Drivers of 1:10 radio-controlled drift cars steer on the throttle, with the front wheels swinging from lock to lock several times a second. They need a low-profile brushless steering servo that is quick, strong and free of slack, and that sits low in the chassis. They buy it from hobby shops and car-kit catalogues, so it must fit the mounts, horns and receivers that they already own. Their dealer should be able to change stripped gears with hand tools.

The cars run on dry tracks, with dust but no water. Now and then a wheel jams against a kerb, and the servo must survive that. With the power off, a driver may push the wheels past full lock, and the position sensing must not be lost.

The maker is a small precision machining and gear-cutting shop. It has no hob as fine as the horn spline and no outside broach, and it cannot grind very small bores.

| Need | Target or limit |
|---|---|
| Volume | 3,000 a year |
| Stall torque at 7.4 V | 1.67 N m |
| Running speed at 7.4 V, no load | 60° in 0.045 s |
| Steering duty | 0.55 N m for a quarter of the time |
| Travel under control | 180°, with a positive limit within 10° of each end |
| Free play at the horn | 1° at most |
| Space between the car's mounting posts | 41.5 x 22 mm; the lead may leave under a mounting lug |
| Height to the top of the spline | 33 mm at most |
| Mass | 60 g at most |
| Mount | four 4.5 mm grommet holes on 48 x 10 mm |
| Horn | 25 teeth, 5.9 mm across, M3 screw; arm 20 mm |
| Supply | 7.4 V nominal, 4.8 to 8.4 V |
| Receiver | three-contact servo plug at 2.54 mm; pulse or serial bus |

## Design

**How much reduction the motor allows**

The speed target is 60° in 0.045 s, or 222 rpm at the horn. The torque target is 1.67 N m. On a 20 mm arm that is 83 N pulling sideways on the spline.

A slotless four-pole motor that fits the width turns at 44,000 rpm on 7.4 V and gives 13 mN m at 8.1 A. I expect the bridge and the lead to leave it 7.5 A, or 12 mN m. Speed then caps the reduction at 44,000 / 222 = 198. With an estimated 77 % through four greased meshes, torque needs at least 1.67 / (0.012 x 0.77) = 181. I choose 11:53, 12:52, 12:36 and 11:33, which multiply to 188.

Three meshes would need about 5.7:1 each. After an 11-tooth pinion of module 0.5 that means a last wheel of 63 teeth, 31.5 mm across, in a 22 mm space. So there are four meshes. On separate axes in a row their centre distances add up to 39.8 mm, which is the whole case. I fold them onto three axes: motor at x = -10.6, a middle pin at -1 and the output at +10. Gears 1 and 3 share the middle pin. Gear 2 stands over the motor, and its wheel is a bell that drops over a small tower round the motor pinion. The bell puts its teeth 2.9 mm below its own pin's thrust face, so 2.6 mm of the tower's 4.1 mm stand inside the bell.

**A motor without a can**

A bought motor in a 0.5 mm can would thin the 1.2 mm of metal between the motor bore and the corner screws to 0.7 mm, and would put one more joint in the way of the heat. Instead, fifteen 17 mm laminations are bonded straight into the middle case. A moulded end plate carries the winding, the lower rotor bearing and windows for three Hall latches. Its key sets the winding's angle, so the three pins meet their holes in the board.

At 0.55 N m the motor draws about 2.4 A and loses about 5 W. Over a quarter of the time that averages 1.25 W. The case has some 0.005 m² of surface, so at 10 W/m²K it runs about 25 K above the air. That decides for aluminium over plastic, which would hold the heat in and would hold bearing seats less well.

A stall is different: I estimate that the winding warms by 50 K a second. The controller measures the current, limits it to 8 A, and cuts it to 1.2 A after half a second.

**Teeth and pins**

At stall the last mesh carries 1.67 / 0.00825 = 202 N. With end play at its worst, 3.8 mm of face is in mesh. That gives 202 / (3.8 x 0.5) = 106 MPa, or about 320 MPa at the root with a form factor near 3. This calls for case-hardened 16MnCr5, which I use for every gear from pinion 1 onward. Wheel 1 sees only 12 mN m / 1.65 mm = 7.3 N, so it is 7075 aluminium and runs with a brass motor pinion.

A hob cannot run out past a large wheel that sits against a small pinion. Each compound gear is therefore two pieces. The end of the pinion's own teeth is turned down and pressed into a matching broached hole in the wheel.

The gears turn on 2 mm hardened needle rollers. The middle one spans 9.9 mm between deck and top case. Its lower end carries 102 N, so the bending moment is 102 x 5.4 = 550 N mm and the stress about 700 MPa, which a 60 HRC roller takes. Brass bushes hold the upper ends and give the gears a thrust face. The gears' bores are too small for us to grind, so they are reamed before hardening.

**The output: bearings, sensor and stop**

The output gear and its spline are one piece, running in two 6 x 10 x 2.5 ball bearings. The lower bearing sits inside the gear's hub, on a hollow boss of the deck. The centres are 8.2 mm apart. The tooth force, 215 N with its radial part, puts 62 N on the upper bearing and 153 N on the lower. The horn's 83 N, taken at the middle of the exposed spline, adds up to 123 N and 40 N. Together they reach 185 N and 193 N, against a static rating of about 218 N. On 8.4 V the 8 A limit lets the stall rise to 0.0128 x 188 x 0.77 = 1.85 N m, and the lower bearing then carries about 214 N.

Through the hollow boss comes the shaft of a 12 mm potentiometer. A magnet over a chip on the board would not wear, but it would need a long shaft with its own bearing; the potentiometer brings its own. Its slit tongue is 1.68 mm thick and springs into a 1.6 mm slot, so it adds no play.

A 2.5 mm pin in the face of the gear runs in a curved slot of the top case and stops 94° from neutral, 4° behind the controller's limit. At stall it presses with 1.67 / 0.0058 = 288 N on about 1.65 x 1.3 mm of slot end, because the bearing's room opens the inner part of the slot. That is 134 MPa.

The spline is too fine for our hobs, so it is milled groove by groove on an indexer. Its root is 5.2 mm across round an M3 hole, and the shear stress there is 67 MPa. It can stay soft.

**Three cases, four screws**

The case splits at 4.3 and 13.2 mm. The top case carries the lugs, the upper bearing and the bushes. The middle case carries motor, deck and sensor. The cover closes the electronics. All three are milled from 6061 bar and anodised. At 3,000 a year I would not cut casting dies, and the seats would need milling anyway. Four M2 x 16 screws enter from below, pass through two parts and engage 4.1 mm of thread in the third. Their heads lie in corner reliefs, so nothing stands below the bottom face.

The board is 0.8 mm thick and is screwed against two posts under the middle case, so the winding's pins go straight into it. The potentiometer has three thin wires and a keyed plug. The lead's three wires leave through a soft sleeve, which the closed case squeezes. No wire crosses a moving joint.

**Order of assembly and service**

The laminations go in first. Gear 1 slides sideways into the tower's window, and the middle pin locks it there. The motor follows from below as one unit, then the potentiometer. Gear 2, the output gear and gear 3 go in from above, in that order, because wheel 3 overlaps the output's teeth. The top case goes on over the spline. Board, sleeve and cover close the bottom, and the screws come last.

To change gears, the dealer takes out the four screws and lifts the top case. Gear 1 also needs its pin drawn. The motor is bonded in for the heat path and cannot be replaced, nor can its pinion; that stays open until the buyer has answered the question below.

**Check against the brief**

- Stall torque: 0.012 x 188 x 0.77 = 1.74 N m, 4 % over. The efficiency is an estimate, so to be tested.
- Speed: the bare motor would give 60° in 0.043 s, which leaves 5 % for friction. To be tested.
- Duty: about 25 K of warming on the estimate above; to be tested. It is not a continuous rating.
- Jammed wheel: the current limit protects the winding, but not the teeth and bearings from the shock. At full speed the rotor's magnet alone holds 0.46 J. The peak force from that must be worked out before release; if it is too high, the bearings must grow or the horn needs a spring. Then to be tested.
- Travel: met, ±90° with stops at ±94°. The stops have no buffer, and a hit at full speed adds the rotor's energy to the stall force. What that puts on the pin and the slot's end is still to be calculated, then to be tested.
- Position sensing past full lock: met, the potentiometer covers 220° and the stops allow 188°.
- Free play: tooth clearance alone gives about 0.23°. With play on the pins I estimate 0.75°; to be tested.
- Space between posts: met, 40.5 x 21 mm. The sleeve reaches 5 mm further, under the lug.
- Height: met, 30.0 mm.
- Mass: met at the design figure of 53 g. My sum with the plug is nearer 56 g, still under 60 g; to be weighed.
- Mount, horn and plug: met, with four 4.5 mm holes on 48 x 10 mm, 25 teeth on 5.9 mm with an M3 thread, and three contacts at 2.54 mm.
- Supply and receiver: the board is laid out for 4.8 to 8.4 V and for both signals; to be tested.
- Gear change with hand tools: met for gears 1 to 3 and the output gear, missed for the motor pinion, which is bonded in with the motor. I therefore list the middle case as a spare, complete with motor, sensor, board and lead, and the dealer moves the good gears over to it. That will cost a good part of a new servo: does the buyer accept it, or must the motor be made to come out? A motor that comes out has to be held without glue and still pass its heat to the case. How to do that is still to be worked out, and the model does not have it.
- Dust: the output bearings have shields, the case has no seals; to be tested.
- Volume: the processes suit it, but machine hours are not costed.

The weak spots are the output bearings, with about 13 % in hand at 1.67 N m but only 2 % on 8.4 V, the potentiometer's track, which wears, and the lack of seals, which keeps the servo on dry tracks. The current limit must come down or the bearings must grow, and I need the track's rated life from its maker.

design.py (build123d, millimetres) builds the pieces and their assembly, and ends with product, the parts list, where each made piece names the folder of its shop programs. Its other words: bodies: what moves as one, the first standing still; joins: how the copies of a body hold; joints: a tree, each at 0 in the pose drawn; stops: copies that meet at the end of a range; couples: gears, screws, belts and cables; cables: drawn only; order: each copy with the way it comes from, and how far; show: about six seconds of the product at work; stands: false if it is held, hung or bolted down; mounted: what a wall, door or bench holds; part_of: the larger machine; in_place: wound, tied or threaded where it sits; yearly: how many are made in a year; spec: the ratings, loads, sizes and flows of such a product; drives: what moves each axis; tolerances: datums, sizes and fits that matter, by piece. Part 1 of 2:

FILE: design.py
"""Low-profile brushless steering servo: 40.5 x 21 x 26.2, 53 g, 1.67 N m, 0.045 s for 60 degrees."""
import math

from build123d import *


# Case. Its three parts share one origin: the middle of the bottom face.
LENGTH, WIDTH, HEIGHT = 40.5, 21, 26.2
CORNER_R = 1.2
LOWER_SEAM, UPPER_SEAM, SHOULDER = 4.3, 13.2, 24
SEAM_BREAK, FOOT_BREAK, LEAD_IN = 0.2, 0.3, 0.3
FACET = 3  # legs of the corner facets, on the shoulder
LEAN, LEAN_Z, SHOULDER_BREAK = 0.5, 22, 0.3  # the wall leans in at the output end; its edge is broken at the motor end
PLINTH_TOP = 24.5  # bevelled step under the crown
PLINTH_SIDE, PLINTH_ENDS = (-15.2, 16.3), (-18.7, 19.3)
CROWN_R, CROWN_EDGE, CROWN_BREAK, CROWN_FLAT_R, CROWN_TOP = 9.1, 25.4, 0.4, 5.6, 25.9
NOSE_R, NOSE_END, NOSE_TOP, SLOPE_START = 11.2, -18.1, 24.9, -11.8
SLOPE_END = NOSE_END + NOSE_TOP - PLINTH_TOP
CAP_R, CAP_TOP_R, SHAFT_HOLE_D = 5.4, 3.5, 6.2
TAB_SPAN, TAB_Z, TAB_T, TAB_ROOT_R = 54.4, 16.4, 2.3, 0.4
TAB_W, TAB_BLEND, TAB_TIP_R = 18, 1.7, 0.6
MOUNT_PITCH, MOUNT_D, MOUNT_GAP = (48, 10), 4.5, 2.7  # standard servo mount, open-ended
SCREW_PITCH = (35.6, 16.2)
SCREW_D, SCREW_L, SCREW_HEAD_D, SCREW_HEAD_H = 2, 16, 4.3, 1.2
SCREW_HOLE_D, SCREW_CORE_D, SCREW_TAP_DEPTH, SCREW_DRILL_DEPTH = 2.2, 1.6, 4.8, 5.6
RELIEF_R, RELIEF_H = 2.5, 1.3

# Gear train, 188 : 1: module, teeth of the pinion, teeth of the wheel
MESH_1, MESH_2, MESH_3, MESH_4 = (0.3, 11, 53), (0.3, 12, 52), (0.4, 12, 36), (0.5, 11, 33)
PRESSURE_ANGLE, SHIFT = 20, 0.35  # pinions are shifted out, wheels in
BACKLASH = {0.3: 0.02, 0.4: 0.01, 0.5: 0.01}  # by module: what each tooth is thinned by, least where the horn feels it
OUTPUT_X = 10
MIDDLE_X = OUTPUT_X - MESH_4[0] * (MESH_4[1] + MESH_4[2]) / 2
MOTOR_X = MIDDLE_X - MESH_3[0] * (MESH_3[1] + MESH_3[2]) / 2
TRAVEL, STOP_ANGLE = 90, 94  # from neutral to the controller's limit, and to the stop behind it
END_PLAY, GEAR_PLAY = 0.1, 0.2  # along the shafts in ball bearings, and along the gear pins
PIN_D, GEAR_BORE_D, PIN_LEAD = 2, 2.03, 0.2  # bores too small to grind are reamed before hardening, with room for the press fits to close them
MIDDLE_PIN_L, MIDDLE_PIN_Z, TOWER_PIN_L, TOWER_PIN_Z = 13.8, 11.1, 9.8, 15.2  # needle rollers, which are never longer than their size
WASHER_D, WASHER_HOLE_D, WASHER_T, WASHER_RECESS_D = 5, 2.2, 0.3, 5.1
# Pinions: length over all, and length and diameter of the stub of shortened teeth that the wheel is pressed on
PINION_1, PINION_2, PINION_3 = (3.1, 1.1, 3.8), (5, 1.6, 5), (6.3, 2.1, 5.8)
# Wheels: width of the teeth, and the hole that the broach starts from
WHEEL_1, WHEEL_2, WHEEL_3 = (0.9, 3.2), (1.2, 4.3), (2, 4.9)
SERRATION_PRESS, SERRATION_LEAD = 0.03, 0.2
SERRATION_RELIEF = 0.4  # in modules: the lands between the grooves clear the fillets at the roots of the stub
BELL_D, BELL_ROOM_D, BELL_H, BELL_ROOF = 8.8, 7.6, 4.5, 1.5
BUSH_D, BUSH_L, BUSH_PRESS, BUSH_BREAK, BUSH_BOSS_D = 4, 1.9, 0.04, 0.15, 6
PIN_PILOT_D, BUSH_PILOT_D, PILOT_PAST = 1.5, 3.5, 0.5  # the drill runs on past each reamed seat
TOWER_D, TOWER_TOP, PINION_ROOM_D, PINION_ROOM_TOP = 7, 17.3, 4.4, 14.9
WINDOW_W, WINDOW_H = 17, 1.5  # gear 1 slides in through it, over its sunk washer
GEAR_1_Z = UPPER_SEAM
GEAR_2_Z = TOWER_TOP + WASHER_T
GEAR_3_Z = GEAR_1_Z + PINION_1[0]
BUSH_Z = GEAR_3_Z + PINION_3[0] + GEAR_PLAY

# Ball bearings: bore, outside, width
UPPER_BEARING = LOWER_BEARING = (6, 10, 2.5)
MOTOR_BEARING = (2, 5, 1.5)
MOTOR_BEARING_FLANGE = (6.1, 0.5)
RING_PRESS = 0.01  # the seats of the output bearings are about M7
RING_SLIDE = 0.01  # off each journal that slides into a ring which is already pressed in

# Output gear, measured from its underside
OUTPUT_Z, OUTPUT_L = UPPER_SEAM + WINDOW_H, 15.3
OUTPUT_HUB_D, OUTPUT_HUB_H, OUTPUT_W = 12, 1.6, 4  # the hub under the teeth holds the lower bearing
OUTPUT_FACE = OUTPUT_HUB_H + OUTPUT_W
OUTPUT_NECK_D, OUTPUT_NECK_TOP, OUTPUT_NECK_R = 6.7, 8.1, 0.3
SPLINE_D, SPLINE_L, SPLINE_BREAK = 5.9, 4.4, 0.4  # Futaba 25-tooth horn spline
SPLINE_TEETH, SPLINE_LAND = 25, 0.1
SPLINE_GROOVE = math.pi / SPLINE_TEETH - SPLINE_LAND / SPLINE_D  # half the angle that a groove spans
SPLINE_ROOT_D = SPLINE_D * (math.cos(SPLINE_GROOVE) - math.sin(SPLINE_GROOVE))  # its flanks stand at a right angle
HORN_SCREW_D, HORN_CORE_D, HORN_TAP_DEPTH, HORN_DRILL_DEPTH = 3, 2.5, 5, 6  # M3
RING_RELIEF_D, RING_RELIEF = 8.4, 0.3  # clears the inner ring of the lower bearing
DRIVE_SLOT = (4.4, 1.6, 4.6)  # length, width and depth of the slot that turns the sensor
STOP_R, STOP_PIN_D, STOP_PIN_L = 5.8, 2.5, 4  # just inside the teeth that never mesh
STOP_HOLE, STOP_PILOT_D = (2.48, 2.2), 2.3  # reamed for a press fit, and left soft

# Rooms in the top case
ROOM_R, ROOM_SPAN = 9.3, 20  # round ends, and the distance between their centres
GEAR_ROOM_TOP, UPPER_ROOM_TOP, LIGHT_ROOM_TOP = 20.6, 22.9, 24.7
WHEEL_3_ROOM_R, BEARING_ROOM_R, STOP_SLOT_W = 7.9, 5.4, 2.7
LIGHT_ROOM = (-15, 2.3, 15)  # from x, to x, width
POCKET_R = 1.7
LIP_RELIEF_D, LIP_RELIEF = 8.4, 0.15

# Middle case
LIP_T, LIP_H, LIP_PLAY = 1, 1, 0.03
SKIRT_H, SKIRT_PLAY, SKIRT_START, SKIRT_GAP = 1.6, 0.05, -5, 9.6
POST_X, POST_Y, POST_D = 5.5, 6.4, 3.2  # the two posts that the board is screwed to
POSTS = [(POST_X, POST_Y), (POST_X, -POST_Y)]
BOSS_FOOT_D, BOSS_BORE_D = 6.8, 3.2
MOTOR_WALL, BAY_TOP, BAY_DECK, RIB_W = 0.9, 8.5, 11.4, 4
STATOR_TOP, COIL_ROOM_D, COIL_ROOM_TOP = 10.7, 14.4, 12.4
KEY_W, KEY_PLAY = 2.6, 0.1

# Motor, slotless with four poles
STATOR_D, STATOR_BORE_D, LAMINATION_T, LAMINATIONS, BOND = 17, 14, 0.35, 15, 0.04
PLATE_Z, PLATE_T, PLATE_H, PLATE_RIM, PLATE_BLEND = 2.9, 1.2, 2.4, 1, 0.3
PLATE_SPIGOT_D, PLATE_RIBS, PLATE_RIB_D, PLATE_CRUSH = 16.9, 6, 0.8, 0.04  # the ribs are crushed in the stator's bore, and centre the plate
PLATE_FLANGE_R, PLATE_FLANGE_ARC, KEY_R = 9, 220, 9.3
PLATE_SEAT_D, PLATE_CORE_D = 4.98, 4.8  # the bearing's seat is reamed true to the ribs, from a cored hole
HALL_R, HALL_WINDOW = 5.3, (3.4, 3.6)
COIL_D, COIL_BORE_D, COIL_L, COIL_Z = 13.8, 10.6, 8, PLATE_Z + PLATE_T  # the winding stands on the plate, whose holes clock it
LINER_T, LINER_L = 0.06, 6.35
TERMINAL_D, TERMINAL_L, TERMINAL_R, TERMINAL_HOLE_D = 0.8, 2.8, 6.1, 0.9
MAGNET_D, MAGNET_BORE_D, MAGNET_L = 10, 3, 6
# Rotor shaft, measured from its lower end
ROTOR_Z, ROTOR_L = COIL_Z + MOTOR_BEARING_FLANGE[1] - MOTOR_BEARING[2], 11.5
MAGNET_Z, COLLAR_D, COLLAR_T, ROTOR_SHOULDER = 1.7, 3.8, 0.2, 8.1
MOTOR_PINION_L, PINION_SEAT_D, MOTOR_PINION_BORE_D = 1.75, 1.52, 1.5  # the seat is knurled
MOTOR_BEARING_Z = ROTOR_Z + ROTOR_SHOULDER

# Potentiometer, measured from its underside
POT_Z, POT_D, POT_H, POT_PLAY = 7, 12, 5, 0.05
POT_EAR_R, POT_EAR_W = 8, 3.8
POT_SHAFT_D, POT_SHAFT_Z, POT_TONGUE_Z, POT_TONGUE_L = 3, 2, 10.3, 1.8
POT_TONGUE_T, POT_SLIT = 1.68, (0.5, 4.5)  # the slit tongue springs against both walls of its slot
POT_LUG_PITCH, POT_LUG_X, POT_LUG = 2, 4.6, (0.6, 0.9, 0.8)
# M1.6 screws of the potentiometer and the board
SMALL_SCREW_D, SMALL_SCREW_L, SMALL_HOLE_D, SMALL_CORE_D = 1.6, 4, 1.8, 1.25
POT_TAP_DEPTH, POT_DRILL_DEPTH, POST_TAP_DEPTH, POST_DRILL_DEPTH = 3.1, 3.7, 3.8, 4.4
POT_SCREW_HEAD, BOARD_SCREW_HEAD = (3.2, 1.3), (2.8, 0.8)
# The potentiometer's lead ends in a JST SH plug, three ways at 1.0
SOCKET_AT, SOCKET, SOCKET_PITCH, POT_WIRE_D = (0.3, -6.15), (5, 2.9, 4.25), 1, 0.6
SENSOR_PLUG, SENSOR_PLUG_NOSE, SENSOR_PLUG_KEY, SOCKET_GRIP = (4, 2.8, 2.05), (4, 1.9, 3), (0.6, 0.25), 0.04

# Bottom cover, board and lead
FLOOR_T, FLOOR_ROOM_R, LEDGE_Z, SHEET_T, SHEET_PLAY = 0.7, 8, 1.7, 0.1, 0.2  # the ledge roofs the corner reliefs, and stays clear of the board
BOARD_T, BOARD_R = 0.8, 9.1
BOARD_Z = LOWER_SEAM - SKIRT_H - BOARD_T
BOARD_NOTCH_X, BOARD_NOTCH_W, BOARD_NOTCH_R = 15.2, 9.6, 1
TERMINAL_DRILL = 1.1
LEAD_Z, WIRE_D, LEAD_PAD_X, LEAD_PAD_PITCH = 2.7, 1.4, 12.9, 2.1
SLEEVE_L, SLEEVE_ROOT, SLEEVE_TIP = 5, (6.4, 3), (5.6, 2.7)
SLEEVE_COLLAR, SLEEVE_NECK, SLEEVE_FLANGE = (0.5, 7.2, 3.5), (6, 3.2), (1, 7.6)
SLEEVE_SQUEEZE = 0.3  # the closed case squeezes the neck on the lead
SLEEVE_CORNER_R, FLANGE_ROOM, FLANGE_ROOM_R = 0.8, (3, 10.4), 1.25
PLUG_X, LEAD_BEND_X, LEAD_BEND_R = -1, 32, 9
PLUG, PLUG_PITCH, PLUG_KEY = (14, 7.8, 2.6), 2.54, (10, 1, 0.8)  # Futaba J plug

UP = (Align.CENTER, Align.CENTER, Align.MIN)
DOWN = (Align.CENTER, Align.CENTER, Align.MAX)


def level(z):
    return Plane.XY.offset(z)


def lead_in(d, size=LEAD_IN, align=UP):
    """Chamfers the mouth of a hole that runs up from here, or down."""
    radii = (d / 2 + size, d / 2)
    Cone(*(radii if align == UP else radii[::-1]), size, align=align, mode=Mode.SUBTRACT)


def polar(r, angle):
    return r * math.cos(angle), r * math.sin(angle)


def tip_d(module, teeth, shift):
    return module * (teeth + 2 + 2 * shift)


def tooth_flank(module, teeth, shift, thinned, tip):
    """(radius, half the tooth's angle) from the root to the tip of an involute tooth."""
    alpha, pitch_r = math.radians(PRESSURE_ANGLE), module * teeth / 2
    base_r, root_r = pitch_r * math.cos(alpha), pitch_r - module * (1.25 - shift)
    half = (module * (math.pi / 2 + 2 * shift * math.tan(alpha)) - thinned) / (2 * pitch_r) + math.tan(alpha) - alpha
    first, last = (math.sqrt((r / base_r) ** 2 - 1) for r in (max(base_r, root_r), tip / 2))
    rolls = [first + (last - first) * math.sqrt(k / 4) for k in range(5)]
    involute = [(base_r * math.hypot(1, t), half - t + math.atan(t)) for t in rolls]
    return [(root_r, half)] * (root_r < base_r) + involute


def gear_outline(module, teeth, shift):
    """A spur gear with a tooth on +X."""
    flank = tooth_flank(module, teeth, shift, BACKLASH[module], tip_d(module, teeth, shift))
    (root_r, _), (tip_r, _), step = flank[0], flank[-1], 2 * math.pi / teeth
    rising, falling = ([polar(r, side * a) for r, a in flank] for side in (-1, 1))
    with BuildLine() as tooth:
        for points in (rising, falling):
            Spline(points[-5:])
            if len(points) > 5:  # radial under the base circle
                Line(points[:2])
        ThreePointArc(rising[-1], (tip_r, 0), falling[-1])
        ThreePointArc(falling[0], polar(root_r, step / 2), polar(root_r, step - flank[0][1]))
    return Face(Wire([edge.rotate(Axis.Z, 360 * k / teeth) for k in range(teeth) for edge in tooth.edges()]))


def serration_points(mesh, pinion):
    """Corners of the toothed hole that grips a pinion's stub."""
    module, teeth, _ = mesh
    flank = tooth_flank(module, teeth, SHIFT, BACKLASH[module] + SERRATION_PRESS, pinion[2] - SERRATION_PRESS)
    root, base, _, middle, _, tip = flank
    half = [(root[0] + SERRATION_RELIEF * module, root[1]), base, middle, tip]
    tooth = [(r, -a) for r, a in half] + half[::-1]
    return [polar(r, 2 * math.pi * k / teeth + a) for k in range(teeth) for r, a in tooth]


def serration(mesh, pinion):
    """The stub is centred by the round bottoms of the grooves."""
    corners, bottom_r = serration_points(mesh, pinion), (pinion[2] - SERRATION_PRESS) / 2
    with BuildSketch() as hole:
        with BuildLine():
            for k in range(0, len(corners), 8):
                groove = (corners + corners)[k:k + 9]
                Polyline(groove[:4])
                RadiusArc(groove[3], groove[4], -bottom_r)
                Polyline(groove[4:])
        make_face()
    return hole.sketch


def case_outline():
    with BuildSketch() as outline:
        RectangleRounded(LENGTH, WIDTH, CORNER_R)
    return outline.sketch


def room_outline(r=ROOM_R):
    with BuildSketch() as outline:
        SlotCenterToCenter(ROOM_SPAN, 2 * r)
    return outline.sketch


def tab_outline():
    """Both tabs, which blend into the case's corners."""
    corner = Vector(LENGTH / 2 - CORNER_R, WIDTH / 2 - CORNER_R)
    rise = TAB_W / 2 + TAB_BLEND - corner.Y
    toward = Vector(math.sqrt((CORNER_R + TAB_BLEND) ** 2 - rise**2), rise)
    meet, root = corner + toward.normalized() * CORNER_R, (corner.X + toward.X, TAB_W / 2)
    with BuildSketch() as outline:
        with BuildLine():
            Polyline((TAB_SPAN / 2, TAB_W / 2 - TAB_TIP_R), (TAB_SPAN / 2, 0), (corner.X, 0), corner, meet)
            RadiusArc(meet, root, -TAB_BLEND)
            Line(root, (TAB_SPAN / 2 - TAB_TIP_R, TAB_W / 2))
            RadiusArc((TAB_SPAN / 2 - TAB_TIP_R, TAB_W / 2), (TAB_SPAN / 2, TAB_W / 2 - TAB_TIP_R), TAB_TIP_R)
        make_face()
        mirror(about=Plane.XZ)
        mirror(about=Plane.YZ)
    return outline.sketch


def plinth_outline(longer=0):
    (left, right), (nose, tail), y = PLINTH_SIDE, PLINTH_ENDS, WIDTH / 2
    with BuildSketch() as outline:
        with BuildLine():
            ThreePointArc((left, y), (nose, 0), (left, -y))
            Line((left, -y), (right + longer, -y))
            ThreePointArc((right + longer, -y), (tail + longer, 0), (right + longer, y))
            Line((right + longer, y), (left, y))
        make_face()
    return outline.sketch


def crown_outline():
    y = CROWN_R
    side = NOSE_END + NOSE_R - math.sqrt(NOSE_R**2 - y**2)
    with BuildSketch() as outline:
        with BuildLine():
            ThreePointArc((side, y), (NOSE_END, 0), (side, -y))
            Line((side, -y), (OUTPUT_X, -y))
            ThreePointArc((OUTPUT_X, -y), (OUTPUT_X + y, 0), (OUTPUT_X, y))
            Line((OUTPUT_X, y), (side, y))
        make_face()
    return outline.sketch


def upper_room_outline():
    """Room for wheel 3 and pinion 2, and the curved slot whose round ends cradle the stop pin."""
    reach = STOP_ANGLE - math.degrees((STOP_SLOT_W - STOP_PIN_D) / 2 / STOP_R)
    with BuildLine() as way:
        CenterArc((OUTPUT_X, 0), STOP_R, -reach, 2 * reach)
    with BuildSketch() as room:
        add(room_outline())
        split(bisect_by=Plane.YZ.offset(MIDDLE_X + 2 * POCKET_R), keep=Keep.BOTTOM)
        fillet(room.vertices().group_by(Axis.X)[-1], POCKET_R)
        with Locations((MIDDLE_X, 0)):
            Circle(WHEEL_3_ROOM_R)
        with Locations((OUTPUT_X, 0)):
            Circle(BEARING_ROOM_R)
        SlotArc(way.edge(), STOP_SLOT_W)
    return room.sketch


def light_room_outline():
    """The pocket under the crown, round the bosses of the two bushes."""
    start, end, width = LIGHT_ROOM
    with BuildSketch() as room:
        with Locations(((start + end) / 2, 0)):
            RectangleRounded(end - start, width, POCKET_R)
        with Locations((MIDDLE_X, 0)):
            SlotCenterPoint((end - MIDDLE_X, 0), (0, 0), BUSH_BOSS_D, mode=Mode.SUBTRACT)
        with Locations((MOTOR_X, 0)):
            SlotCenterPoint((start - MOTOR_X, 0), (0, 0), BUSH_BOSS_D, mode=Mode.SUBTRACT)
        fillet([v for v in room.vertices() if abs(v.Y) < BUSH_BOSS_D / 2 + 0.1 and not start + 0.1 < v.X < end - 0.1], POCKET_R)
    return room.sketch


def inner_outline():
    """The inside of the skirt and of the bay, round the two posts."""
    with BuildSketch() as inner:
        add(room_outline(ROOM_R - SKIRT_PLAY - LIP_T))
        for x, y in POSTS:
            SlotCenterPoint((x, 2 * y), (x, y), POST_D, mode=Mode.SUBTRACT)
        fillet([v for v in inner.vertices() if abs(v.X - POST_X) < POST_D / 2 + 0.1 and abs(v.Y) > POST_Y + 0.1], POCKET_R)
    return inner.sketch


def bay_outline():
    """The electronics bay, beside the motor's wall."""
    with BuildSketch() as bay:
        add(inner_outline())
        split(bisect_by=Plane.YZ.offset(MOTOR_X))
        with Locations((MOTOR_X, 0)):
            Circle(STATOR_D / 2 + MOTOR_WALL, mode=Mode.SUBTRACT)
        fillet(bay.vertices().group_by(Axis.X)[0], POCKET_R)
    return bay.sketch


def upper_bay_outline():
    """The bay on both sides of the rib that carries the middle pin and the potentiometer's screw."""
    with BuildSketch() as bay:
        add(bay_outline())
        with Locations((MOTOR_X, 0)):
            Rectangle(OUTPUT_X - POT_D / 2 + 1 - MOTOR_X, RIB_W, align=(Align.MIN, Align.CENTER), mode=Mode.SUBTRACT)
        fillet([v for v in bay.vertices() if abs(v.Y) < RIB_W and v.X < MIDDLE_X], POCKET_R)
        with Locations((OUTPUT_X, 0)):
            Circle((POT_D + POT_PLAY) / 2)
    return bay.sketch


def skirt_outline():
    """Two ribs under the middle case, with their posts. They locate the cover, and the board is screwed against them."""
    with BuildSketch() as skirt:
        add(room_outline(ROOM_R - SKIRT_PLAY))
        add(inner_outline(), mode=Mode.SUBTRACT)
        with Locations((OUTPUT_X, 0)):
            Rectangle(LENGTH, SKIRT_GAP, align=(Align.MIN, Align.CENTER), mode=Mode.SUBTRACT)
        split(bisect_by=Plane.YZ.offset(SKIRT_START))
    return skirt.sketch


def flange_room_outline():
    with BuildSketch() as room:
        with Locations((ROOM_SPAN / 2 + ROOM_R, 0)):
            RectangleRounded(*FLANGE_ROOM, FLANGE_ROOM_R, align=(Align.MAX, Align.CENTER))
    return room.sketch


def relief_outline():
    """The four corner reliefs that the screw heads lie in."""
    with BuildSketch() as reliefs:
        with Locations((SCREW_PITCH[0] / 2 - RELIEF_R, SCREW_PITCH[1] / 2 - RELIEF_R)):
            RectangleRounded(4 * RELIEF_R, 4 * RELIEF_R, RELIEF_R, align=Align.MIN)
        mirror(about=Plane.XZ)
        mirror(about=Plane.YZ)
    return reliefs.sketch


def make_crown():
    """The raised top: flat along the middle, falling to its edges, sloping down over the motor."""
    half = [(0, PLINTH_TOP), (CROWN_R, PLINTH_TOP), (CROWN_R, CROWN_EDGE - CROWN_BREAK), (CROWN_R - CROWN_BREAK, CROWN_EDGE), (CROWN_FLAT_R, CROWN_TOP), (0, CROWN_TOP)]
    with BuildPart() as crown:
        with BuildSketch(Plane.YZ.offset(OUTPUT_X)) as profile:
            Polygon(*half, align=None)
        extrude(profile.sketch, OUTPUT_X - PLINTH_ENDS[0], dir=(-1, 0, 0))
        revolve(profile.sketch, Axis((OUTPUT_X, 0, 0), (0, 0, -1)), 90)
        mirror(about=Plane.XZ)
        with BuildSketch(Plane.XZ) as bevel:  # the nose, at 45 degrees
            Polygon((NOSE_END, PLINTH_TOP), (NOSE_END + HEIGHT - PLINTH_TOP, HEIGHT), (-LENGTH, HEIGHT), (-LENGTH, PLINTH_TOP), align=None)
        nose_axis = Axis((NOSE_END + NOSE_R, 0, 0), (0, 0, 1))
        revolve(bevel.sketch.rotate(nose_axis, -90), nose_axis, 180, mode=Mode.SUBTRACT)
        split(bisect_by=Plane((SLOPE_START, 0, CROWN_TOP), z_dir=(NOSE_TOP - CROWN_TOP, 0, SLOPE_START - SLOPE_END)), keep=Keep.BOTTOM)
        with Locations((OUTPUT_X, 0, CROWN_TOP)):
            Cone(CAP_R, CAP_TOP_R, HEIGHT - CROWN_TOP, align=UP)
    return crown.part


def make_tabs():
    """Both tabs with their open holes, blended into the walls above and below."""
    with BuildPart() as tabs:
        with Locations((0, 0, TAB_Z)):
            Box(TAB_SPAN + 2, WIDTH + 2, TAB_T, align=UP)
        extrude(level(TAB_Z - 1) * case_outline(), TAB_T + 2)
        fillet([edge for z in (TAB_Z, TAB_Z + TAB_T) for edge in tabs.faces().filter_by(Plane.XY).filter_by_position(Axis.Z, z - 0.1, z + 0.1)[0].inner_wires()[0].edges()], TAB_ROOT_R)
        with BuildSketch(level(UPPER_SEAM)) as shape:
            add(tab_outline())
            with GridLocations(*MOUNT_PITCH, 2, 2):
                Circle(MOUNT_D / 2, mode=Mode.SUBTRACT)
            with GridLocations(MOUNT_PITCH[0] + MOUNT_D, MOUNT_PITCH[1], 2, 2):
                Rectangle(MOUNT_D, MOUNT_GAP, mode=Mode.SUBTRACT)
        extrude(shape.sketch, SHOULDER - UPPER_SEAM, mode=Mode.INTERSECT)
    return tabs.part


def make_top_case():
    with BuildPart() as plinth:
        extrude(level(SHOULDER) * plinth_outline(longer=2), PLINTH_TOP - SHOULDER, taper=45)
        extrude(level(SHOULDER) * plinth_outline(), PLINTH_TOP - SHOULDER, mode=Mode.INTERSECT)
    with BuildPart() as case:
        extrude(level(UPPER_SEAM) * case_outline(), SHOULDER - UPPER_SEAM)
        chamfer(case.edges().group_by(Axis.Z)[0], SEAM_BREAK)
        for sx, sy in ((1, 1), (-1, 1), (-1, -1), (1, -1)):  # corner facets, at 45 degrees
            split(bisect_by=Plane((sx * (LENGTH / 2 - FACET), sy * WIDTH / 2, SHOULDER), z_dir=(sx, sy, math.sqrt(2))), keep=Keep.BOTTOM)
        split(bisect_by=Plane((LENGTH / 2, 0, LEAN_Z), z_dir=(SHOULDER - LEAN_Z, 0, LEAN)), keep=Keep.BOTTOM)
        split(bisect_by=Plane((SHOULDER_BREAK - LENGTH / 2, 0, SHOULDER), z_dir=(-1, 0, 1)), keep=Keep.BOTTOM)
        add(plinth.part)
        add(make_crown())
        add(make_tabs())
        extrude(level(UPPER_SEAM) * room_outline(), GEAR_ROOM_TOP - UPPER_SEAM, mode=Mode.SUBTRACT)
        extrude(level(GEAR_ROOM_TOP) * upper_room_outline(), UPPER_ROOM_TOP - GEAR_ROOM_TOP, mode=Mode.SUBTRACT)
        extrude(level(UPPER_ROOM_TOP) * light_room_outline(), LIGHT_ROOM_TOP - UPPER_ROOM_TOP, mode=Mode.SUBTRACT)
        with Locations((OUTPUT_X, 0, UPPER_ROOM_TOP)):  # bearing seat, whose lip touches the outer ring only
            Cylinder((UPPER_BEARING[1] - RING_PRESS) / 2, UPPER_BEARING[2], align=UP, mode=Mode.SUBTRACT)
            lead_in(UPPER_BEARING[1] - RING_PRESS)
            Cylinder(LIP_RELIEF_D / 2, UPPER_BEARING[2] + LIP_RELIEF, align=UP, mode=Mode.SUBTRACT)
            Cylinder(SHAFT_HOLE_D / 2, HEIGHT - UPPER_ROOM_TOP, align=UP, mode=Mode.SUBTRACT)
        with Locations((MIDDLE_X, 0, BUSH_Z), (MOTOR_X, 0, BUSH_Z)):
            Cylinder(BUSH_D / 2, BUSH_L, align=UP, mode=Mode.SUBTRACT)
            Cylinder(BUSH_PILOT_D / 2, BUSH_L + PILOT_PAST, align=UP, mode=Mode.SUBTRACT)
        with Locations((MIDDLE_X, 0, UPPER_ROOM_TOP), (MOTOR_X, 0, UPPER_ROOM_TOP)):
            lead_in(BUSH_D)
        with Locations((0, 0, UPPER_SEAM)), GridLocations(*SCREW_PITCH, 2, 2):
            Cylinder(SCREW_D / 2, SCREW_TAP_DEPTH, align=UP, mode=Mode.SUBTRACT)
            Cylinder(SCREW_CORE_D / 2, SCREW_DRILL_DEPTH, align=UP, mode=Mode.SUBTRACT)
    return case.part


def make_middle_case():
    lip_r, bearing_top = ROOM_R - LIP_PLAY, MOTOR_BEARING_Z + MOTOR_BEARING[2] + END_PLAY
    with BuildPart() as case:
        extrude(level(LOWER_SEAM) * case_outline(), UPPER_SEAM - LOWER_SEAM)
        chamfer(case.edges().group_by(Axis.Z)[0] + case.edges().group_by(Axis.Z)[-1], SEAM_BREAK)
        extrude(level(LOWER_SEAM) * skirt_outline(), SKIRT_H, dir=(0, 0, -1))
        for side in (1, -1):  # half-round lips, which locate the top case
            with BuildSketch(Plane((side * ROOM_SPAN / 2, 0, UPPER_SEAM), x_dir=(0, -side, 0), z_dir=(-side, 0, 0))) as lip:
                Polygon((lip_r - LIP_T, 0), (lip_r, 0), (lip_r, LIP_H - LEAD_IN), (lip_r - LEAD_IN, LIP_H), (lip_r - LIP_T, LIP_H), align=None)
            revolve(lip.sketch, Axis((side * ROOM_SPAN / 2, 0, 0), (0, 0, 1)), 180)
        with Locations((MOTOR_X, 0, UPPER_SEAM)):  # the tower over the motor pinion carries gear 2
            Cylinder(TOWER_D / 2, TOWER_TOP - UPPER_SEAM, align=UP)
        with Locations((OUTPUT_X, 0, UPPER_SEAM)):  # the hollow boss carries the lower output bearing
            Cylinder(BOSS_FOOT_D / 2, OUTPUT_Z - UPPER_SEAM, align=UP)
            Cylinder((LOWER_BEARING[0] - RING_SLIDE) / 2, OUTPUT_Z + LOWER_BEARING[2] - UPPER_SEAM, align=UP)
        chamfer(case.edges(Select.LAST).group_by(Axis.Z)[-1], LEAD_IN)
        with Locations((MIDDLE_X, 0, UPPER_SEAM)):
            Box(WINDOW_W, WIDTH, WINDOW_H, align=UP, mode=Mode.SUBTRACT)
            Cylinder(WASHER_RECESS_D / 2, WASHER_T, align=DOWN, mode=Mode.SUBTRACT)
        with Locations((MIDDLE_X, 0, MIDDLE_PIN_Z), (MOTOR_X, 0, TOWER_PIN_Z)):
            Cylinder(PIN_D / 2, TOWER_PIN_L, align=UP, mode=Mode.SUBTRACT)
            Cylinder(PIN_PILOT_D / 2, PILOT_PAST, align=DOWN, mode=Mode.SUBTRACT)
        with Locations((MIDDLE_X, 0, UPPER_SEAM - WASHER_T), (MOTOR_X, 0, TOWER_TOP)):
            lead_in(PIN_D, PIN_LEAD, DOWN)
        with Locations((MOTOR_X, 0, LOWER_SEAM)):  # stator bore, bearing seat and the pinion's room
            Cylinder((STATOR_D + BOND) / 2, STATOR_TOP - LOWER_SEAM, align=UP, mode=Mode.SUBTRACT)
            lead_in(STATOR_D + BOND)
            Cylinder(COIL_ROOM_D / 2, MOTOR_BEARING_Z - LOWER_SEAM, align=UP, mode=Mode.SUBTRACT)
            Cylinder(MOTOR_BEARING[1] / 2, bearing_top - LOWER_SEAM, align=UP, mode=Mode.SUBTRACT)
            Cylinder(PINION_ROOM_D / 2, PINION_ROOM_TOP - LOWER_SEAM, align=UP, mode=Mode.SUBTRACT)
            Box(KEY_R + 1, KEY_W + KEY_PLAY, PLATE_Z + PLATE_H + END_PLAY - LOWER_SEAM, align=(Align.MIN, Align.CENTER, Align.MIN), mode=Mode.SUBTRACT)
        with Locations((MOTOR_X, 0, MOTOR_BEARING_Z)):
            lead_in(MOTOR_BEARING[1])
        with BuildSketch(level(MOTOR_BEARING_Z)) as end_turns, Locations((MOTOR_X, 0)):
            Circle(COIL_ROOM_D / 2)
            Circle(TOWER_D / 2, mode=Mode.SUBTRACT)
        extrude(end_turns.sketch, COIL_ROOM_TOP - MOTOR_BEARING_Z, mode=Mode.SUBTRACT)
        extrude(level(LOWER_SEAM) * bay_outline(), BAY_TOP - LOWER_SEAM, mode=Mode.SUBTRACT)
        extrude(level(BAY_TOP) * upper_bay_outline(), BAY_DECK - BAY_TOP, mode=Mode.SUBTRACT)
        with Locations((OUTPUT_X, 0, BAY_TOP)):  # seat of the potentiometer
            Cylinder((POT_D + POT_PLAY) / 2, POT_Z + POT_H + END_PLAY - BAY_TOP, align=UP, mode=Mode.SUBTRACT)
            Cylinder(BOSS_BORE_D / 2, HEIGHT - BAY_TOP, align=UP, mode=Mode.SUBTRACT)
        with Locations((OUTPUT_X - POT_EAR_R, 0, BAY_TOP)):
            Cylinder(SMALL_SCREW_D / 2, POT_TAP_DEPTH, align=UP, mode=Mode.SUBTRACT)
            Cylinder(SMALL_CORE_D / 2, POT_DRILL_DEPTH, align=UP, mode=Mode.SUBTRACT)
        with Locations((0, 0, LOWER_SEAM - SKIRT_H)), Locations(*POSTS):
            Cylinder(SMALL_SCREW_D / 2, POST_TAP_DEPTH, align=UP, mode=Mode.SUBTRACT)
            Cylinder(SMALL_CORE_D / 2, POST_DRILL_DEPTH, align=UP, mode=Mode.SUBTRACT)
        with GridLocations(*SCREW_PITCH, 2, 2):
            Cylinder(SCREW_HOLE_D / 2, HEIGHT, align=UP, mode=Mode.SUBTRACT)
    return case.part


def make_bottom_cover():
    notch_z = LEAD_Z - SLEEVE_NECK[1] / 2
    with BuildPart() as cover:
        extrude(case_outline(), LOWER_SEAM)
        chamfer(cover.edges().group_by(Axis.Z)[-1], SEAM_BREAK)
        chamfer(cover.edges().group_by(Axis.Z)[0], FOOT_BREAK)
        extrude(level(LEDGE_Z) * room_outline(), LOWER_SEAM - LEDGE_Z, mode=Mode.SUBTRACT)
        chamfer(cover.faces().sort_by(Axis.Z)[-1].inner_wires()[0].edges(), LEAD_IN)
        extrude(level(FLOOR_T) * room_outline(FLOOR_ROOM_R), LEDGE_Z - FLOOR_T, mode=Mode.SUBTRACT)
        extrude(level(notch_z) * flange_room_outline(), LOWER_SEAM - notch_z, mode=Mode.SUBTRACT)
        with Locations((LENGTH / 2, 0, notch_z)):  # notch for the strain relief
            Box(FLANGE_ROOM[0], SLEEVE_NECK[0], LOWER_SEAM, align=UP, mode=Mode.SUBTRACT)
        extrude(relief_outline(), RELIEF_H, mode=Mode.SUBTRACT)
        with GridLocations(*SCREW_PITCH, 2, 2):
            Cylinder(SCREW_HOLE_D / 2, LOWER_SEAM, align=UP, mode=Mode.SUBTRACT)
    return cover.part


def spline_points():
    step, land = 2 * math.pi / SPLINE_TEETH, SPLINE_LAND / SPLINE_D
    tooth = [(SPLINE_D / 2, -land), (SPLINE_D / 2, land), (SPLINE_ROOT_D / 2, step / 2)]
    return [polar(r, k * step + a) for k in range(SPLINE_TEETH) for r, a in tooth]


def drive_slot():
    with BuildSketch() as slot:
        SlotOverall(*DRIVE_SLOT[:2])
    return slot.sketch


def make_output_gear():
    module, _, teeth = MESH_4
    spline_z, journal_r, seat_r = OUTPUT_L - SPLINE_L, (UPPER_BEARING[0] - RING_SLIDE) / 2, (LOWER_BEARING[1] - RING_PRESS) / 2
    with BuildPart() as gear:
        with BuildSketch(level(spline_z)) as spline:
            Polygon(*spline_points(), align=None)
        extrude(spline.sketch, SPLINE_L)
        with BuildSketch(Plane.XZ) as lead:
            Polygon((journal_r, OUTPUT_L), (SPLINE_D / 2 - SPLINE_BREAK, OUTPUT_L), (journal_r, OUTPUT_L - SPLINE_BREAK - journal_r + SPLINE_D / 2), align=None)
        revolve(lead.sketch, Axis.Z, mode=Mode.SUBTRACT)
        extrude(level(OUTPUT_HUB_H) * gear_outline(module, teeth, -SHIFT), OUTPUT_W)
        Cylinder(OUTPUT_HUB_D / 2, OUTPUT_HUB_H, align=UP)
        Cylinder(OUTPUT_NECK_D / 2, OUTPUT_NECK_TOP, align=UP)
        fillet(gear.faces().filter_by(Plane.XY).filter_by_position(Axis.Z, OUTPUT_FACE - 0.1, OUTPUT_FACE + 0.1)[0].inner_wires()[0].edges(), OUTPUT_NECK_R)
        Cylinder(journal_r, spline_z, align=UP)
        Cylinder(seat_r, LOWER_BEARING[2], align=UP, mode=Mode.SUBTRACT)
        lead_in(2 * seat_r)
        Cylinder(RING_RELIEF_D / 2, LOWER_BEARING[2] + RING_RELIEF, align=UP, mode=Mode.SUBTRACT)
        extrude(drive_slot(), DRIVE_SLOT[2], mode=Mode.SUBTRACT)
        chamfer(gear.edges(Select.LAST).group_by(Axis.Z)[0], LEAD_IN)
        with Locations((STOP_R, 0, OUTPUT_FACE)):
            Cylinder(STOP_HOLE[0] / 2, STOP_HOLE[1], align=DOWN, mode=Mode.SUBTRACT)
            Cylinder(STOP_PILOT_D / 2, STOP_HOLE[1] + PILOT_PAST, align=DOWN, mode=Mode.SUBTRACT)
        with Locations((0, 0, OUTPUT_L)):
            Cylinder(HORN_SCREW_D / 2, HORN_TAP_DEPTH, align=DOWN, mode=Mode.SUBTRACT)
            Cylinder(HORN_CORE_D / 2, HORN_DRILL_DEPTH, align=DOWN, mode=Mode.SUBTRACT)
    return gear.part


def stub_pinion(mesh, pinion, stub_up=False):
    (module, teeth, _), (length, stub_l, stub_d) = mesh, pinion
    with BuildPart() as gear:
        extrude(gear_outline(module, teeth, SHIFT), length)
        with BuildSketch(Plane.XZ) as tips:  # turned off the stub, whose end is chamfered to find the wheel's grooves
            corners = [(stub_d / 2 - LEAD_IN, 0), (stub_d, 0), (stub_d, stub_l), (stub_d / 2, stub_l), (stub_d / 2, LEAD_IN)]
            Polygon(*[(r, length - z if stub_up else z) for r, z in corners], align=None)
        revolve(tips.sketch, Axis.Z, mode=Mode.SUBTRACT)
        Cylinder(GEAR_BORE_D / 2, length, align=UP, mode=Mode.SUBTRACT)
        lead_in(GEAR_BORE_D, PIN_LEAD)
        with Locations((0, 0, length)):
            lead_in(GEAR_BORE_D, PIN_LEAD, DOWN)
    return gear.part


def make_pinion_1():
    return stub_pinion(MESH_2, PINION_1)


def make_pinion_2():
    return stub_pinion(MESH_3, PINION_2)


def make_pinion_3():
    return stub_pinion(MESH_4, PINION_3, stub_up=True)


def make_wheel_1():
    with BuildPart() as wheel:
        extrude(gear_outline(MESH_1[0], MESH_1[2], -SHIFT), WHEEL_1[0])
        extrude(serration(MESH_2, PINION_1), WHEEL_1[0], mode=Mode.SUBTRACT)
        with Locations((0, 0, WHEEL_1[0])):
            lead_in(WHEEL_1[1], SERRATION_LEAD, DOWN)
    return wheel.part


def make_wheel_2():
    """A bell, which stands over the tower."""
    with BuildPart() as wheel:
        extrude(gear_outline(MESH_2[0], MESH_2[2], -SHIFT), WHEEL_2[0])
        Cylinder(BELL_D / 2, BELL_H, align=UP)
        chamfer(wheel.edges().group_by(Axis.Z)[-1], LEAD_IN)
        Cylinder(BELL_ROOM_D / 2, BELL_H - BELL_ROOF, align=UP, mode=Mode.SUBTRACT)
        extrude(serration(MESH_3, PINION_2), BELL_H, mode=Mode.SUBTRACT)
        with Locations((0, 0, BELL_H)):
            lead_in(WHEEL_2[1], SERRATION_LEAD, DOWN)
    return wheel.part


def make_wheel_3():
    with BuildPart() as wheel:
        extrude(gear_outline(MESH_3[0], MESH_3[2], -SHIFT), WHEEL_3[0])
        extrude(serration(MESH_4, PINION_3), WHEEL_3[0], mode=Mode.SUBTRACT)
        lead_in(WHEEL_3[1], SERRATION_LEAD)
    return wheel.part


def make_motor_pinion():
    with BuildPart() as pinion:
        extrude(gear_outline(MESH_1[0], MESH_1[1], SHIFT), MOTOR_PINION_L)
        Cylinder(MOTOR_PINION_BORE_D / 2, MOTOR_PINION_L, align=UP, mode=Mode.SUBTRACT)
    return pinion.part


def make_pin_bush():
    with BuildPart() as bush:
        Cylinder((BUSH_D + BUSH_PRESS) / 2, BUSH_L, align=UP)
        chamfer(bush.edges().group_by(Axis.Z)[-1], BUSH_BREAK)
        Cylinder(GEAR_BORE_D / 2, BUSH_L, align=UP, mode=Mode.SUBTRACT)
        lead_in(GEAR_BORE_D)
    return bush.part


def make_rotor_shaft():
    with BuildPart() as shaft:
        Cylinder((MOTOR_BEARING[0] - RING_SLIDE) / 2, MOTOR_BEARING[2], align=UP)
        with Locations((0, 0, ROTOR_SHOULDER)):
            Cylinder(MOTOR_BEARING[0] / 2, ROTOR_L - MOTOR_PINION_L - ROTOR_SHOULDER, align=UP)
        Cylinder(PINION_SEAT_D / 2, ROTOR_L, align=UP)
        chamfer(shaft.edges().group_by(Axis.Z)[0] + shaft.edges().group_by(Axis.Z)[-1], SEAM_BREAK)
        with Locations((0, 0, MOTOR_BEARING[2])):
            Cylinder((MAGNET_BORE_D - BOND) / 2, ROTOR_SHOULDER - MOTOR_BEARING[2], align=UP)
        with Locations((0, 0, MAGNET_Z + MAGNET_L)):
            Cylinder(COLLAR_D / 2, COLLAR_T, align=UP)
    return shaft.part


def make_lamination():
    with BuildPart() as ring:
        Cylinder(STATOR_D / 2, LAMINATION_T, align=UP)
        Cylinder(STATOR_BORE_D / 2, LAMINATION_T, align=UP, mode=Mode.SUBTRACT)
    return ring.part


def make_stator_winding():
    with BuildPart() as coil:
        Cylinder(COIL_D / 2, COIL_L, align=UP)
        Cylinder(COIL_BORE_D / 2, COIL_L, align=UP, mode=Mode.SUBTRACT)
        fillet(coil.edges().group_by(Axis.Z)[-1], 0.6)
        with PolarLocations(TERMINAL_R, 3):
            Cylinder(TERMINAL_D / 2, TERMINAL_L, align=DOWN)
    return coil.part


def make_winding_liner():
    """One turn of tape between the winding and the iron."""
    with BuildPart() as liner:
        Cylinder(COIL_D / 2 + LINER_T, LINER_L)
        Cylinder(COIL_D / 2, LINER_L, mode=Mode.SUBTRACT)
    return liner.part


def make_rotor_magnet():
    with BuildPart() as magnet:
        Cylinder(MAGNET_D / 2, MAGNET_L, align=UP)
        Cylinder(MAGNET_BORE_D / 2, MAGNET_L, align=UP, mode=Mode.SUBTRACT)
        chamfer(magnet.edges().filter_by(GeomType.CIRCLE), SEAM_BREAK)
    return magnet.part


def make_end_plate(seat_d=PLATE_SEAT_D):
    """Closes the motor, carries its winding and lower bearing, and has a window for each Hall latch."""
    with BuildPart() as plate:
        with PolarLocations((STATOR_D + BOND - PLATE_RIB_D) / 2 + PLATE_CRUSH, PLATE_RIBS, start_angle=180 / PLATE_RIBS):
            Cylinder(PLATE_RIB_D / 2, PLATE_H, align=UP)
        chamfer(plate.edges().group_by(Axis.Z)[-1], SEAM_BREAK)
        Cylinder(PLATE_SPIGOT_D / 2, PLATE_H, align=UP)
        with BuildSketch(Plane.XZ.rotated((0, 0, -PLATE_FLANGE_ARC / 2))) as flange:
            Rectangle(PLATE_FLANGE_R, LOWER_SEAM - PLATE_Z, align=Align.MIN)
        revolve(flange.sketch, Axis.Z, PLATE_FLANGE_ARC)
        Box(KEY_R, KEY_W, PLATE_H, align=(Align.MIN, Align.CENTER, Align.MIN))
        with Locations((0, 0, PLATE_T)):
            Cylinder(STATOR_D / 2 - PLATE_RIM, PLATE_H, align=UP, mode=Mode.SUBTRACT)
        fillet(plate.edges(Select.LAST).group_by(Axis.Z)[0], PLATE_BLEND)
        with BuildSketch() as holes:
            Circle(seat_d / 2)
            with PolarLocations(TERMINAL_R, 3):
                Circle(TERMINAL_HOLE_D / 2)
            with PolarLocations(HALL_R, 3, start_angle=60):
                RectangleRounded(*HALL_WINDOW, 0.4)
        extrude(holes.sketch, PLATE_T, mode=Mode.SUBTRACT)
    return plate.part


def make_control_board():
    with BuildPart() as board:
        with BuildSketch() as outline:
            add(room_outline(BOARD_R))
            with Locations((BOARD_NOTCH_X, 0)):
                RectangleRounded(LENGTH / 2, BOARD_NOTCH_W, BOARD_NOTCH_R, align=(Align.MIN, Align.CENTER), mode=Mode.SUBTRACT)
            with Locations((MOTOR_X, 0)), PolarLocations(TERMINAL_R, 3):
                Circle(TERMINAL_DRILL / 2, mode=Mode.SUBTRACT)
            with Locations(*POSTS):
                Circle(SMALL_HOLE_D / 2, mode=Mode.SUBTRACT)
        extrude(outline.sketch, BOARD_T)
    return board.part


def make_insulating_sheet():
    with BuildPart() as sheet:
        extrude(room_outline(FLOOR_ROOM_R - SHEET_PLAY), SHEET_T)
    return sheet.part


def wire_way():
    """Three wires side by side."""
    with BuildSketch() as way:
        SlotCenterToCenter(2 * WIRE_D, WIRE_D)
    return way.sketch


def make_strain_relief():
    """Along X from the outside of the case; the wall lies between its collar and its flange."""
    wall = LENGTH / 2 - ROOM_SPAN / 2 - ROOM_R
    with BuildPart() as sleeve:
        with BuildSketch(Plane.YZ.offset(SLEEVE_COLLAR[0])):
            RectangleRounded(*SLEEVE_ROOT, SLEEVE_CORNER_R)
        with BuildSketch(Plane.YZ.offset(SLEEVE_L)):
            RectangleRounded(*SLEEVE_TIP, SLEEVE_CORNER_R)
        loft()
        with BuildSketch(Plane.YZ):
            RectangleRounded(*SLEEVE_COLLAR[1:], SLEEVE_CORNER_R)
        extrude(amount=SLEEVE_COLLAR[0])
        with BuildSketch(Plane.YZ):
            Rectangle(SLEEVE_NECK[0], SLEEVE_NECK[1] + SLEEVE_SQUEEZE)
        extrude(amount=-wall)
        with BuildSketch(Plane.YZ.offset(-wall)):
            Rectangle(SLEEVE_FLANGE[1], SLEEVE_NECK[1] + SLEEVE_SQUEEZE)
        extrude(amount=-SLEEVE_FLANGE[0])
        extrude(Plane.YZ * wire_way(), SLEEVE_L, both=True, mode=Mode.SUBTRACT)
    return sleeve.part


def make_pot_body():
    with BuildPart() as body:
        Cylinder(POT_D / 2, POT_H, align=UP)
        chamfer(body.edges().group_by(Axis.Z)[-1], LEAD_IN)
        with BuildSketch() as ear:
            SlotCenterPoint((-POT_EAR_R / 2, 0), (0, 0), POT_EAR_W)
            with Locations((-POT_EAR_R, 0)):
                Circle(SMALL_HOLE_D / 2, mode=Mode.SUBTRACT)
        extrude(ear.sketch, BAY_TOP - POT_Z)
        with Locations((POT_LUG_X, 0, 0)), GridLocations(0, POT_LUG_PITCH, 1, 3):
            Box(*POT_LUG, align=DOWN)
        with Locations((0, 0, POT_SHAFT_Z)):
            Cylinder(POT_SHAFT_D / 2 + 0.02, POT_H, align=UP, mode=Mode.SUBTRACT)
    return body.part


def make_pot_shaft():
    with BuildPart() as shaft:
        with Locations((0, 0, POT_SHAFT_Z)):
            Cylinder(POT_SHAFT_D / 2, POT_TONGUE_Z + POT_TONGUE_L - POT_SHAFT_Z, align=UP)
        with Locations((0, 0, POT_TONGUE_Z)), GridLocations(0, POT_SHAFT_D + POT_TONGUE_T, 1, 2):
            Box(POT_SHAFT_D, POT_SHAFT_D, POT_TONGUE_L, align=UP, mode=Mode.SUBTRACT)
        chamfer(shaft.edges().group_by(Axis.Z)[-1].filter_by(Axis.X), LEAD_IN)
        with Locations((0, 0, POT_TONGUE_Z + POT_TONGUE_L)):
            Box(POT_SHAFT_D, *POT_SLIT, align=DOWN, mode=Mode.SUBTRACT)
    return shaft.part


def make_sensor_plug():
    """It stands on the mouth of its socket, with its keyed nose below."""
    with BuildPart() as plug:
        Box(*SENSOR_PLUG_NOSE, align=DOWN)
        with Locations((0, SENSOR_PLUG_NOSE[1] / 2, 0)):
            Box(*SENSOR_PLUG_KEY, SENSOR_PLUG_NOSE[2], align=(Align.CENTER, Align.MIN, Align.MAX))
        Box(*SENSOR_PLUG, align=UP)
        with Locations((0, 0, SENSOR_PLUG[2])), GridLocations(SOCKET_PITCH, 0, 3, 1):
            Box(POT_WIRE_D + 0.1, POT_WIRE_D + 0.1, 1, align=DOWN, mode=Mode.SUBTRACT)
    return plug.part


def make_sensor_socket():
    length, width, depth = SENSOR_PLUG_NOSE
    with BuildPart() as socket:
        Box(*SOCKET, align=UP)
        with Locations((0, 0, SOCKET[2])):
            Box(length - SOCKET_GRIP, width - SOCKET_GRIP, depth, align=DOWN, mode=Mode.SUBTRACT)
            Box(SENSOR_PLUG_KEY[0], width / 2 + SENSOR_PLUG_KEY[1], depth, align=(Align.CENTER, Align.MIN, Align.MAX), mode=Mode.SUBTRACT)
    return socket.part


def make_inner_ring(bearing):
    bore, outside, width = bearing
    with BuildPart() as ring:
        Cylinder(bore / 2 + (outside - bore) / 8, width, align=UP)
        Cylinder(bore / 2, width, align=UP, mode=Mode.SUBTRACT)
        chamfer(ring.edges().filter_by(GeomType.CIRCLE).group_by(SortBy.RADIUS)[0], 0.1)
    return ring.part


def make_outer_ring(bearing, flange=None):
    bore, outside, width = bearing
    ring_t, sunk = (outside - bore) / 8, 0.15
    with BuildPart() as ring:
        Cylinder(outside / 2, width, align=UP)
        chamfer(ring.edges().filter_by(GeomType.CIRCLE), 0.1)
        if flange:
            with Locations((0, 0, width)):
                Cylinder(flange[0] / 2, flange[1], align=DOWN)
        Cylinder(bore / 2 + ring_t + 0.04, width, align=UP, mode=Mode.SUBTRACT)
        with Locations((0, 0, 0), (0, 0, width - sunk)):
            Cylinder(outside / 2 - ring_t, sunk, align=UP, mode=Mode.SUBTRACT)
    return ring.part

def make_dowel_pin(d, length):
    """With the ends of ISO 8734, and its lead on z = 0."""
    lead = 0.35
    with BuildPart() as pin:
        with Locations((0, 0, lead)):
            Cylinder(d / 2, length - lead, align=UP)
        fillet(pin.edges().sort_by(Axis.Z)[-1], 0.08 * d)
        Cone(d / 2 - lead * math.tan(math.radians(15)), d / 2, lead, align=UP)
    return pin.part


def make_needle_roller(length):
    with BuildPart() as pin:
        Cylinder(PIN_D / 2, length, align=UP)
        fillet(pin.edges().filter_by(GeomType.CIRCLE), PIN_LEAD)
    return pin.part


def make_thrust_washer():
    with BuildPart() as washer:
        Cylinder(WASHER_D / 2, WASHER_T, align=UP)
        Cylinder(WASHER_HOLE_D / 2, WASHER_T, align=UP, mode=Mode.SUBTRACT)
    return washer.part


def make_screw(d, length, head_d, head_h):
    """A cross-recessed screw with a rounded head."""
    with BuildPart() as screw:
        Cylinder(head_d / 2, head_h, align=UP)
        fillet(screw.edges().group_by(Axis.Z)[-1], 0.55 * head_h)
        Cylinder(d / 2, length, align=DOWN)
        chamfer(screw.edges().group_by(Axis.Z)[0], 0.12 * d)
        for plane in (Plane.XZ, Plane.YZ):
            with BuildSketch(plane) as recess:
                Polygon((-0.55 * d, head_h), (-0.15 * d, 0.15), (0.15 * d, 0.15), (0.55 * d, head_h), align=None)
            extrude(recess.sketch, 0.12 * d, both=True, mode=Mode.SUBTRACT)
    return screw.part


def make_plug():
    length, width, height = PLUG
    with BuildPart() as plug:
        Box(*PLUG, align=(Align.MIN, Align.CENTER, Align.MIN))
        chamfer(plug.edges().filter_by(Axis.X).group_by(Axis.Z)[-1], 0.4)
        with Locations((length, width / 2, 0)):  # the key, on the signal side
            Box(*PLUG_KEY, align=(Align.MAX, Align.MIN, Align.MIN))
        with Locations((0, 0, height / 2)), GridLocations(0, PLUG_PITCH, 1, 3):
            Box(4, 1.6, 1.6, mode=Mode.SUBTRACT)
        with Locations((length, 0, height / 2)), GridLocations(0, PLUG_PITCH, 1, 3):
            Box(12, 0.9, 0.9, mode=Mode.SUBTRACT)
        with Locations((length / 2, 0, height)), GridLocations(0, PLUG_PITCH, 1, 3):  # the contacts' latches
            Box(3, 1.4, 0.6, mode=Mode.SUBTRACT)
    return plug.part


def meshed(mesh, wheel_angle, toward):
    """The angle at which a pinion meshes with its wheel; toward: the direction from the wheel to it."""
    _, pinion, wheel = mesh
    return (toward + 180 - 180 / pinion - (wheel_angle - toward) * wheel / pinion) % (360 / pinion)


GEAR_3_ANGLE = meshed(MESH_4, 0, 180)
GEAR_2_ANGLE = meshed(MESH_3, GEAR_3_ANGLE, 180)
GEAR_1_ANGLE = meshed(MESH_2, GEAR_2_ANGLE, 0)
ROTOR_ANGLE = meshed(MESH_1, GEAR_1_ANGLE, 180)

if __name__ == "__main__":
    lamination, bush, washer = make_lamination(), make_pin_bush(), make_thrust_washer()
    case_screw, board_screw = make_screw(SCREW_D, SCREW_L, SCREW_HEAD_D, SCREW_HEAD_H), make_screw(SMALL_SCREW_D, SMALL_SCREW_L, *BOARD_SCREW_HEAD)
    assembly = Compound(children=[
        Location((0, 0, 0)) * make_middle_case(),  # Middle case-1
        Location((0, 0, 0)) * make_top_case(),  # Top case-1
        Location((0, 0, 0)) * make_bottom_cover(),  # Bottom cover-1
        *[place * Location((0, 0, RELIEF_H), (180, 0, 0)) * case_screw for place in GridLocations(*SCREW_PITCH, 2, 2)],  # Case screw with thread lock
        Location((OUTPUT_X, 0, OUTPUT_Z)) * make_output_gear(),  # Output gear-1
        Location((OUTPUT_X + STOP_R, 0, OUTPUT_Z + OUTPUT_FACE - STOP_HOLE[1])) * make_dowel_pin(STOP_PIN_D, STOP_PIN_L),  # Stop pin-1
        Location((OUTPUT_X, 0, UPPER_ROOM_TOP)) * make_inner_ring(UPPER_BEARING),  # Upper bearing inner ring-1
        Location((OUTPUT_X, 0, UPPER_ROOM_TOP)) * make_outer_ring(UPPER_BEARING),  # Upper bearing outer ring-1
        Location((OUTPUT_X, 0, OUTPUT_Z)) * make_inner_ring(LOWER_BEARING),  # Lower bearing inner ring-1
        Location((OUTPUT_X, 0, OUTPUT_Z)) * make_outer_ring(LOWER_BEARING),  # Lower bearing outer ring-1
        Location((MIDDLE_X, 0, GEAR_3_Z), GEAR_3_ANGLE) * make_pinion_3(),  # Pinion 3-1
        Location((MIDDLE_X, 0, GEAR_3_Z + PINION_3[0] - PINION_3[1]), GEAR_3_ANGLE) * make_wheel_3(),  # Gear wheel 3-1
        Location((MOTOR_X, 0, GEAR_2_Z), GEAR_2_ANGLE) * make_pinion_2(),  # Pinion 2-1
        Location((MOTOR_X, 0, GEAR_2_Z + PINION_2[1] - BELL_H), GEAR_2_ANGLE) * make_wheel_2(),  # Gear wheel 2-1
        Location((MIDDLE_X, 0, GEAR_1_Z), GEAR_1_ANGLE) * make_pinion_1(),  # Pinion 1-1
        Location((MIDDLE_X, 0, GEAR_1_Z + PINION_1[1] - WHEEL_1[0]), GEAR_1_ANGLE) * make_wheel_1(),  # Gear wheel 1-1
        Location((MIDDLE_X, 0, MIDDLE_PIN_Z)) * make_needle_roller(MIDDLE_PIN_L),  # Middle pin-1
        Location((MOTOR_X, 0, TOWER_PIN_Z)) * make_needle_roller(TOWER_PIN_L),  # Tower pin-1
        Location((MIDDLE_X, 0, UPPER_SEAM - WASHER_T)) * washer,  # Thrust washer-1
        Location((MOTOR_X, 0, TOWER_TOP)) * washer,  # Thrust washer-2
        *[Location((x, 0, BUSH_Z)) * bush for x in (MIDDLE_X, MOTOR_X)],  # Pin bush
        *[Location((MOTOR_X, 0, STATOR_TOP - (k + 1) * LAMINATION_T)) * lamination for k in range(LAMINATIONS)],  # Stator lamination
        Location((MOTOR_X, 0, COIL_Z)) * make_stator_winding(),  # Motor stator winding-1
        Location((MOTOR_X, 0, STATOR_TOP - LAMINATIONS * LAMINATION_T / 2)) * make_winding_liner(),  # Winding liner-1
        Location((MOTOR_X, 0, ROTOR_Z)) * make_rotor_shaft(),  # Rotor shaft-1
        Location((MOTOR_X, 0, ROTOR_Z + MAGNET_Z)) * make_rotor_magnet(),  # Motor rotor magnet-1
        Location((MOTOR_X, 0, ROTOR_Z + ROTOR_L - MOTOR_PINION_L), ROTOR_ANGLE) * make_motor_pinion(),  # Motor pinion-1
        Location((MOTOR_X, 0, MOTOR_BEARING_Z)) * make_inner_ring(MOTOR_BEARING),  # Deck bearing inner ring-1
        Location((MOTOR_X, 0, MOTOR_BEARING_Z)) * make_outer_ring(MOTOR_BEARING),  # Deck bearing outer ring-1
        Location((MOTOR_X, 0, ROTOR_Z)) * make_inner_ring(MOTOR_BEARING),  # Flanged bearing inner ring-1
        Location((MOTOR_X, 0, ROTOR_Z)) * make_outer_ring(MOTOR_BEARING, MOTOR_BEARING_FLANGE),  # Flanged bearing outer ring-1
        Location((MOTOR_X, 0, PLATE_Z)) * make_end_plate(),  # Motor end plate-1
        Location((OUTPUT_X, 0, POT_Z)) * make_pot_body(),  # Potentiometer body-1
        Location((OUTPUT_X, 0, POT_Z)) * make_pot_shaft(),  # Potentiometer shaft-1
        Location((OUTPUT_X - POT_EAR_R, 0, POT_Z), (180, 0, 0)) * make_screw(SMALL_SCREW_D, SMALL_SCREW_L, *POT_SCREW_HEAD),  # Sensor screw with thread lock-1
        Location((0, 0, BOARD_Z)) * make_control_board(),  # Control board-1
        *[Location((x, y, BOARD_Z), (180, 0, 0)) * board_screw for x, y in POSTS],  # Board screw with thread lock
        Location((*SOCKET_AT, BOARD_Z + BOARD_T)) * make_sensor_socket(),  # Sensor socket-1
        Location((*SOCKET_AT, BOARD_Z + BOARD_T + SOCKET[2])) * make_sensor_plug(),  # Sensor plug-1
        Location((0, 0, FLOOR_T)) * make_insulating_sheet(),  # Insulating sheet-1
        Location((LENGTH / 2, 0, LEAD_Z)) * make_strain_relief(),  # Strain relief-1
        Location((PLUG_X, 2 * LEAD_BEND_R, 0), 180) * make_plug(),  # Plug-1
    ])

ABOVE, BELOW, ALONG_X, BACK, ALONG_Y = [0, 0, 1], [0, 0, -1], [1, 0, 0], [-1, 0, 0], [0, 1, 0]
CASE_SCREWS = [f"Case screw with thread lock-{k + 1}" for k in range(4)]
STACK = [f"Stator lamination-{k + 1}" for k in range(LAMINATIONS)]
BOARD_SCREWS = [f"Board screw with thread lock-{k + 1}" for k in range(len(POSTS))]
# Winding and N48SH magnet are bought as a set, made to order for the laminations. The speed is without load, torque and current at stall.
MOTOR = "frameless brushless motor 14 x 8, slotless, 4 poles, 7.4 V, 44000 rpm, 13 mN m at 8.1 A"
POT = "servo potentiometer 12 mm, 5k linear, conductive plastic, 220 degrees, slit shaft"
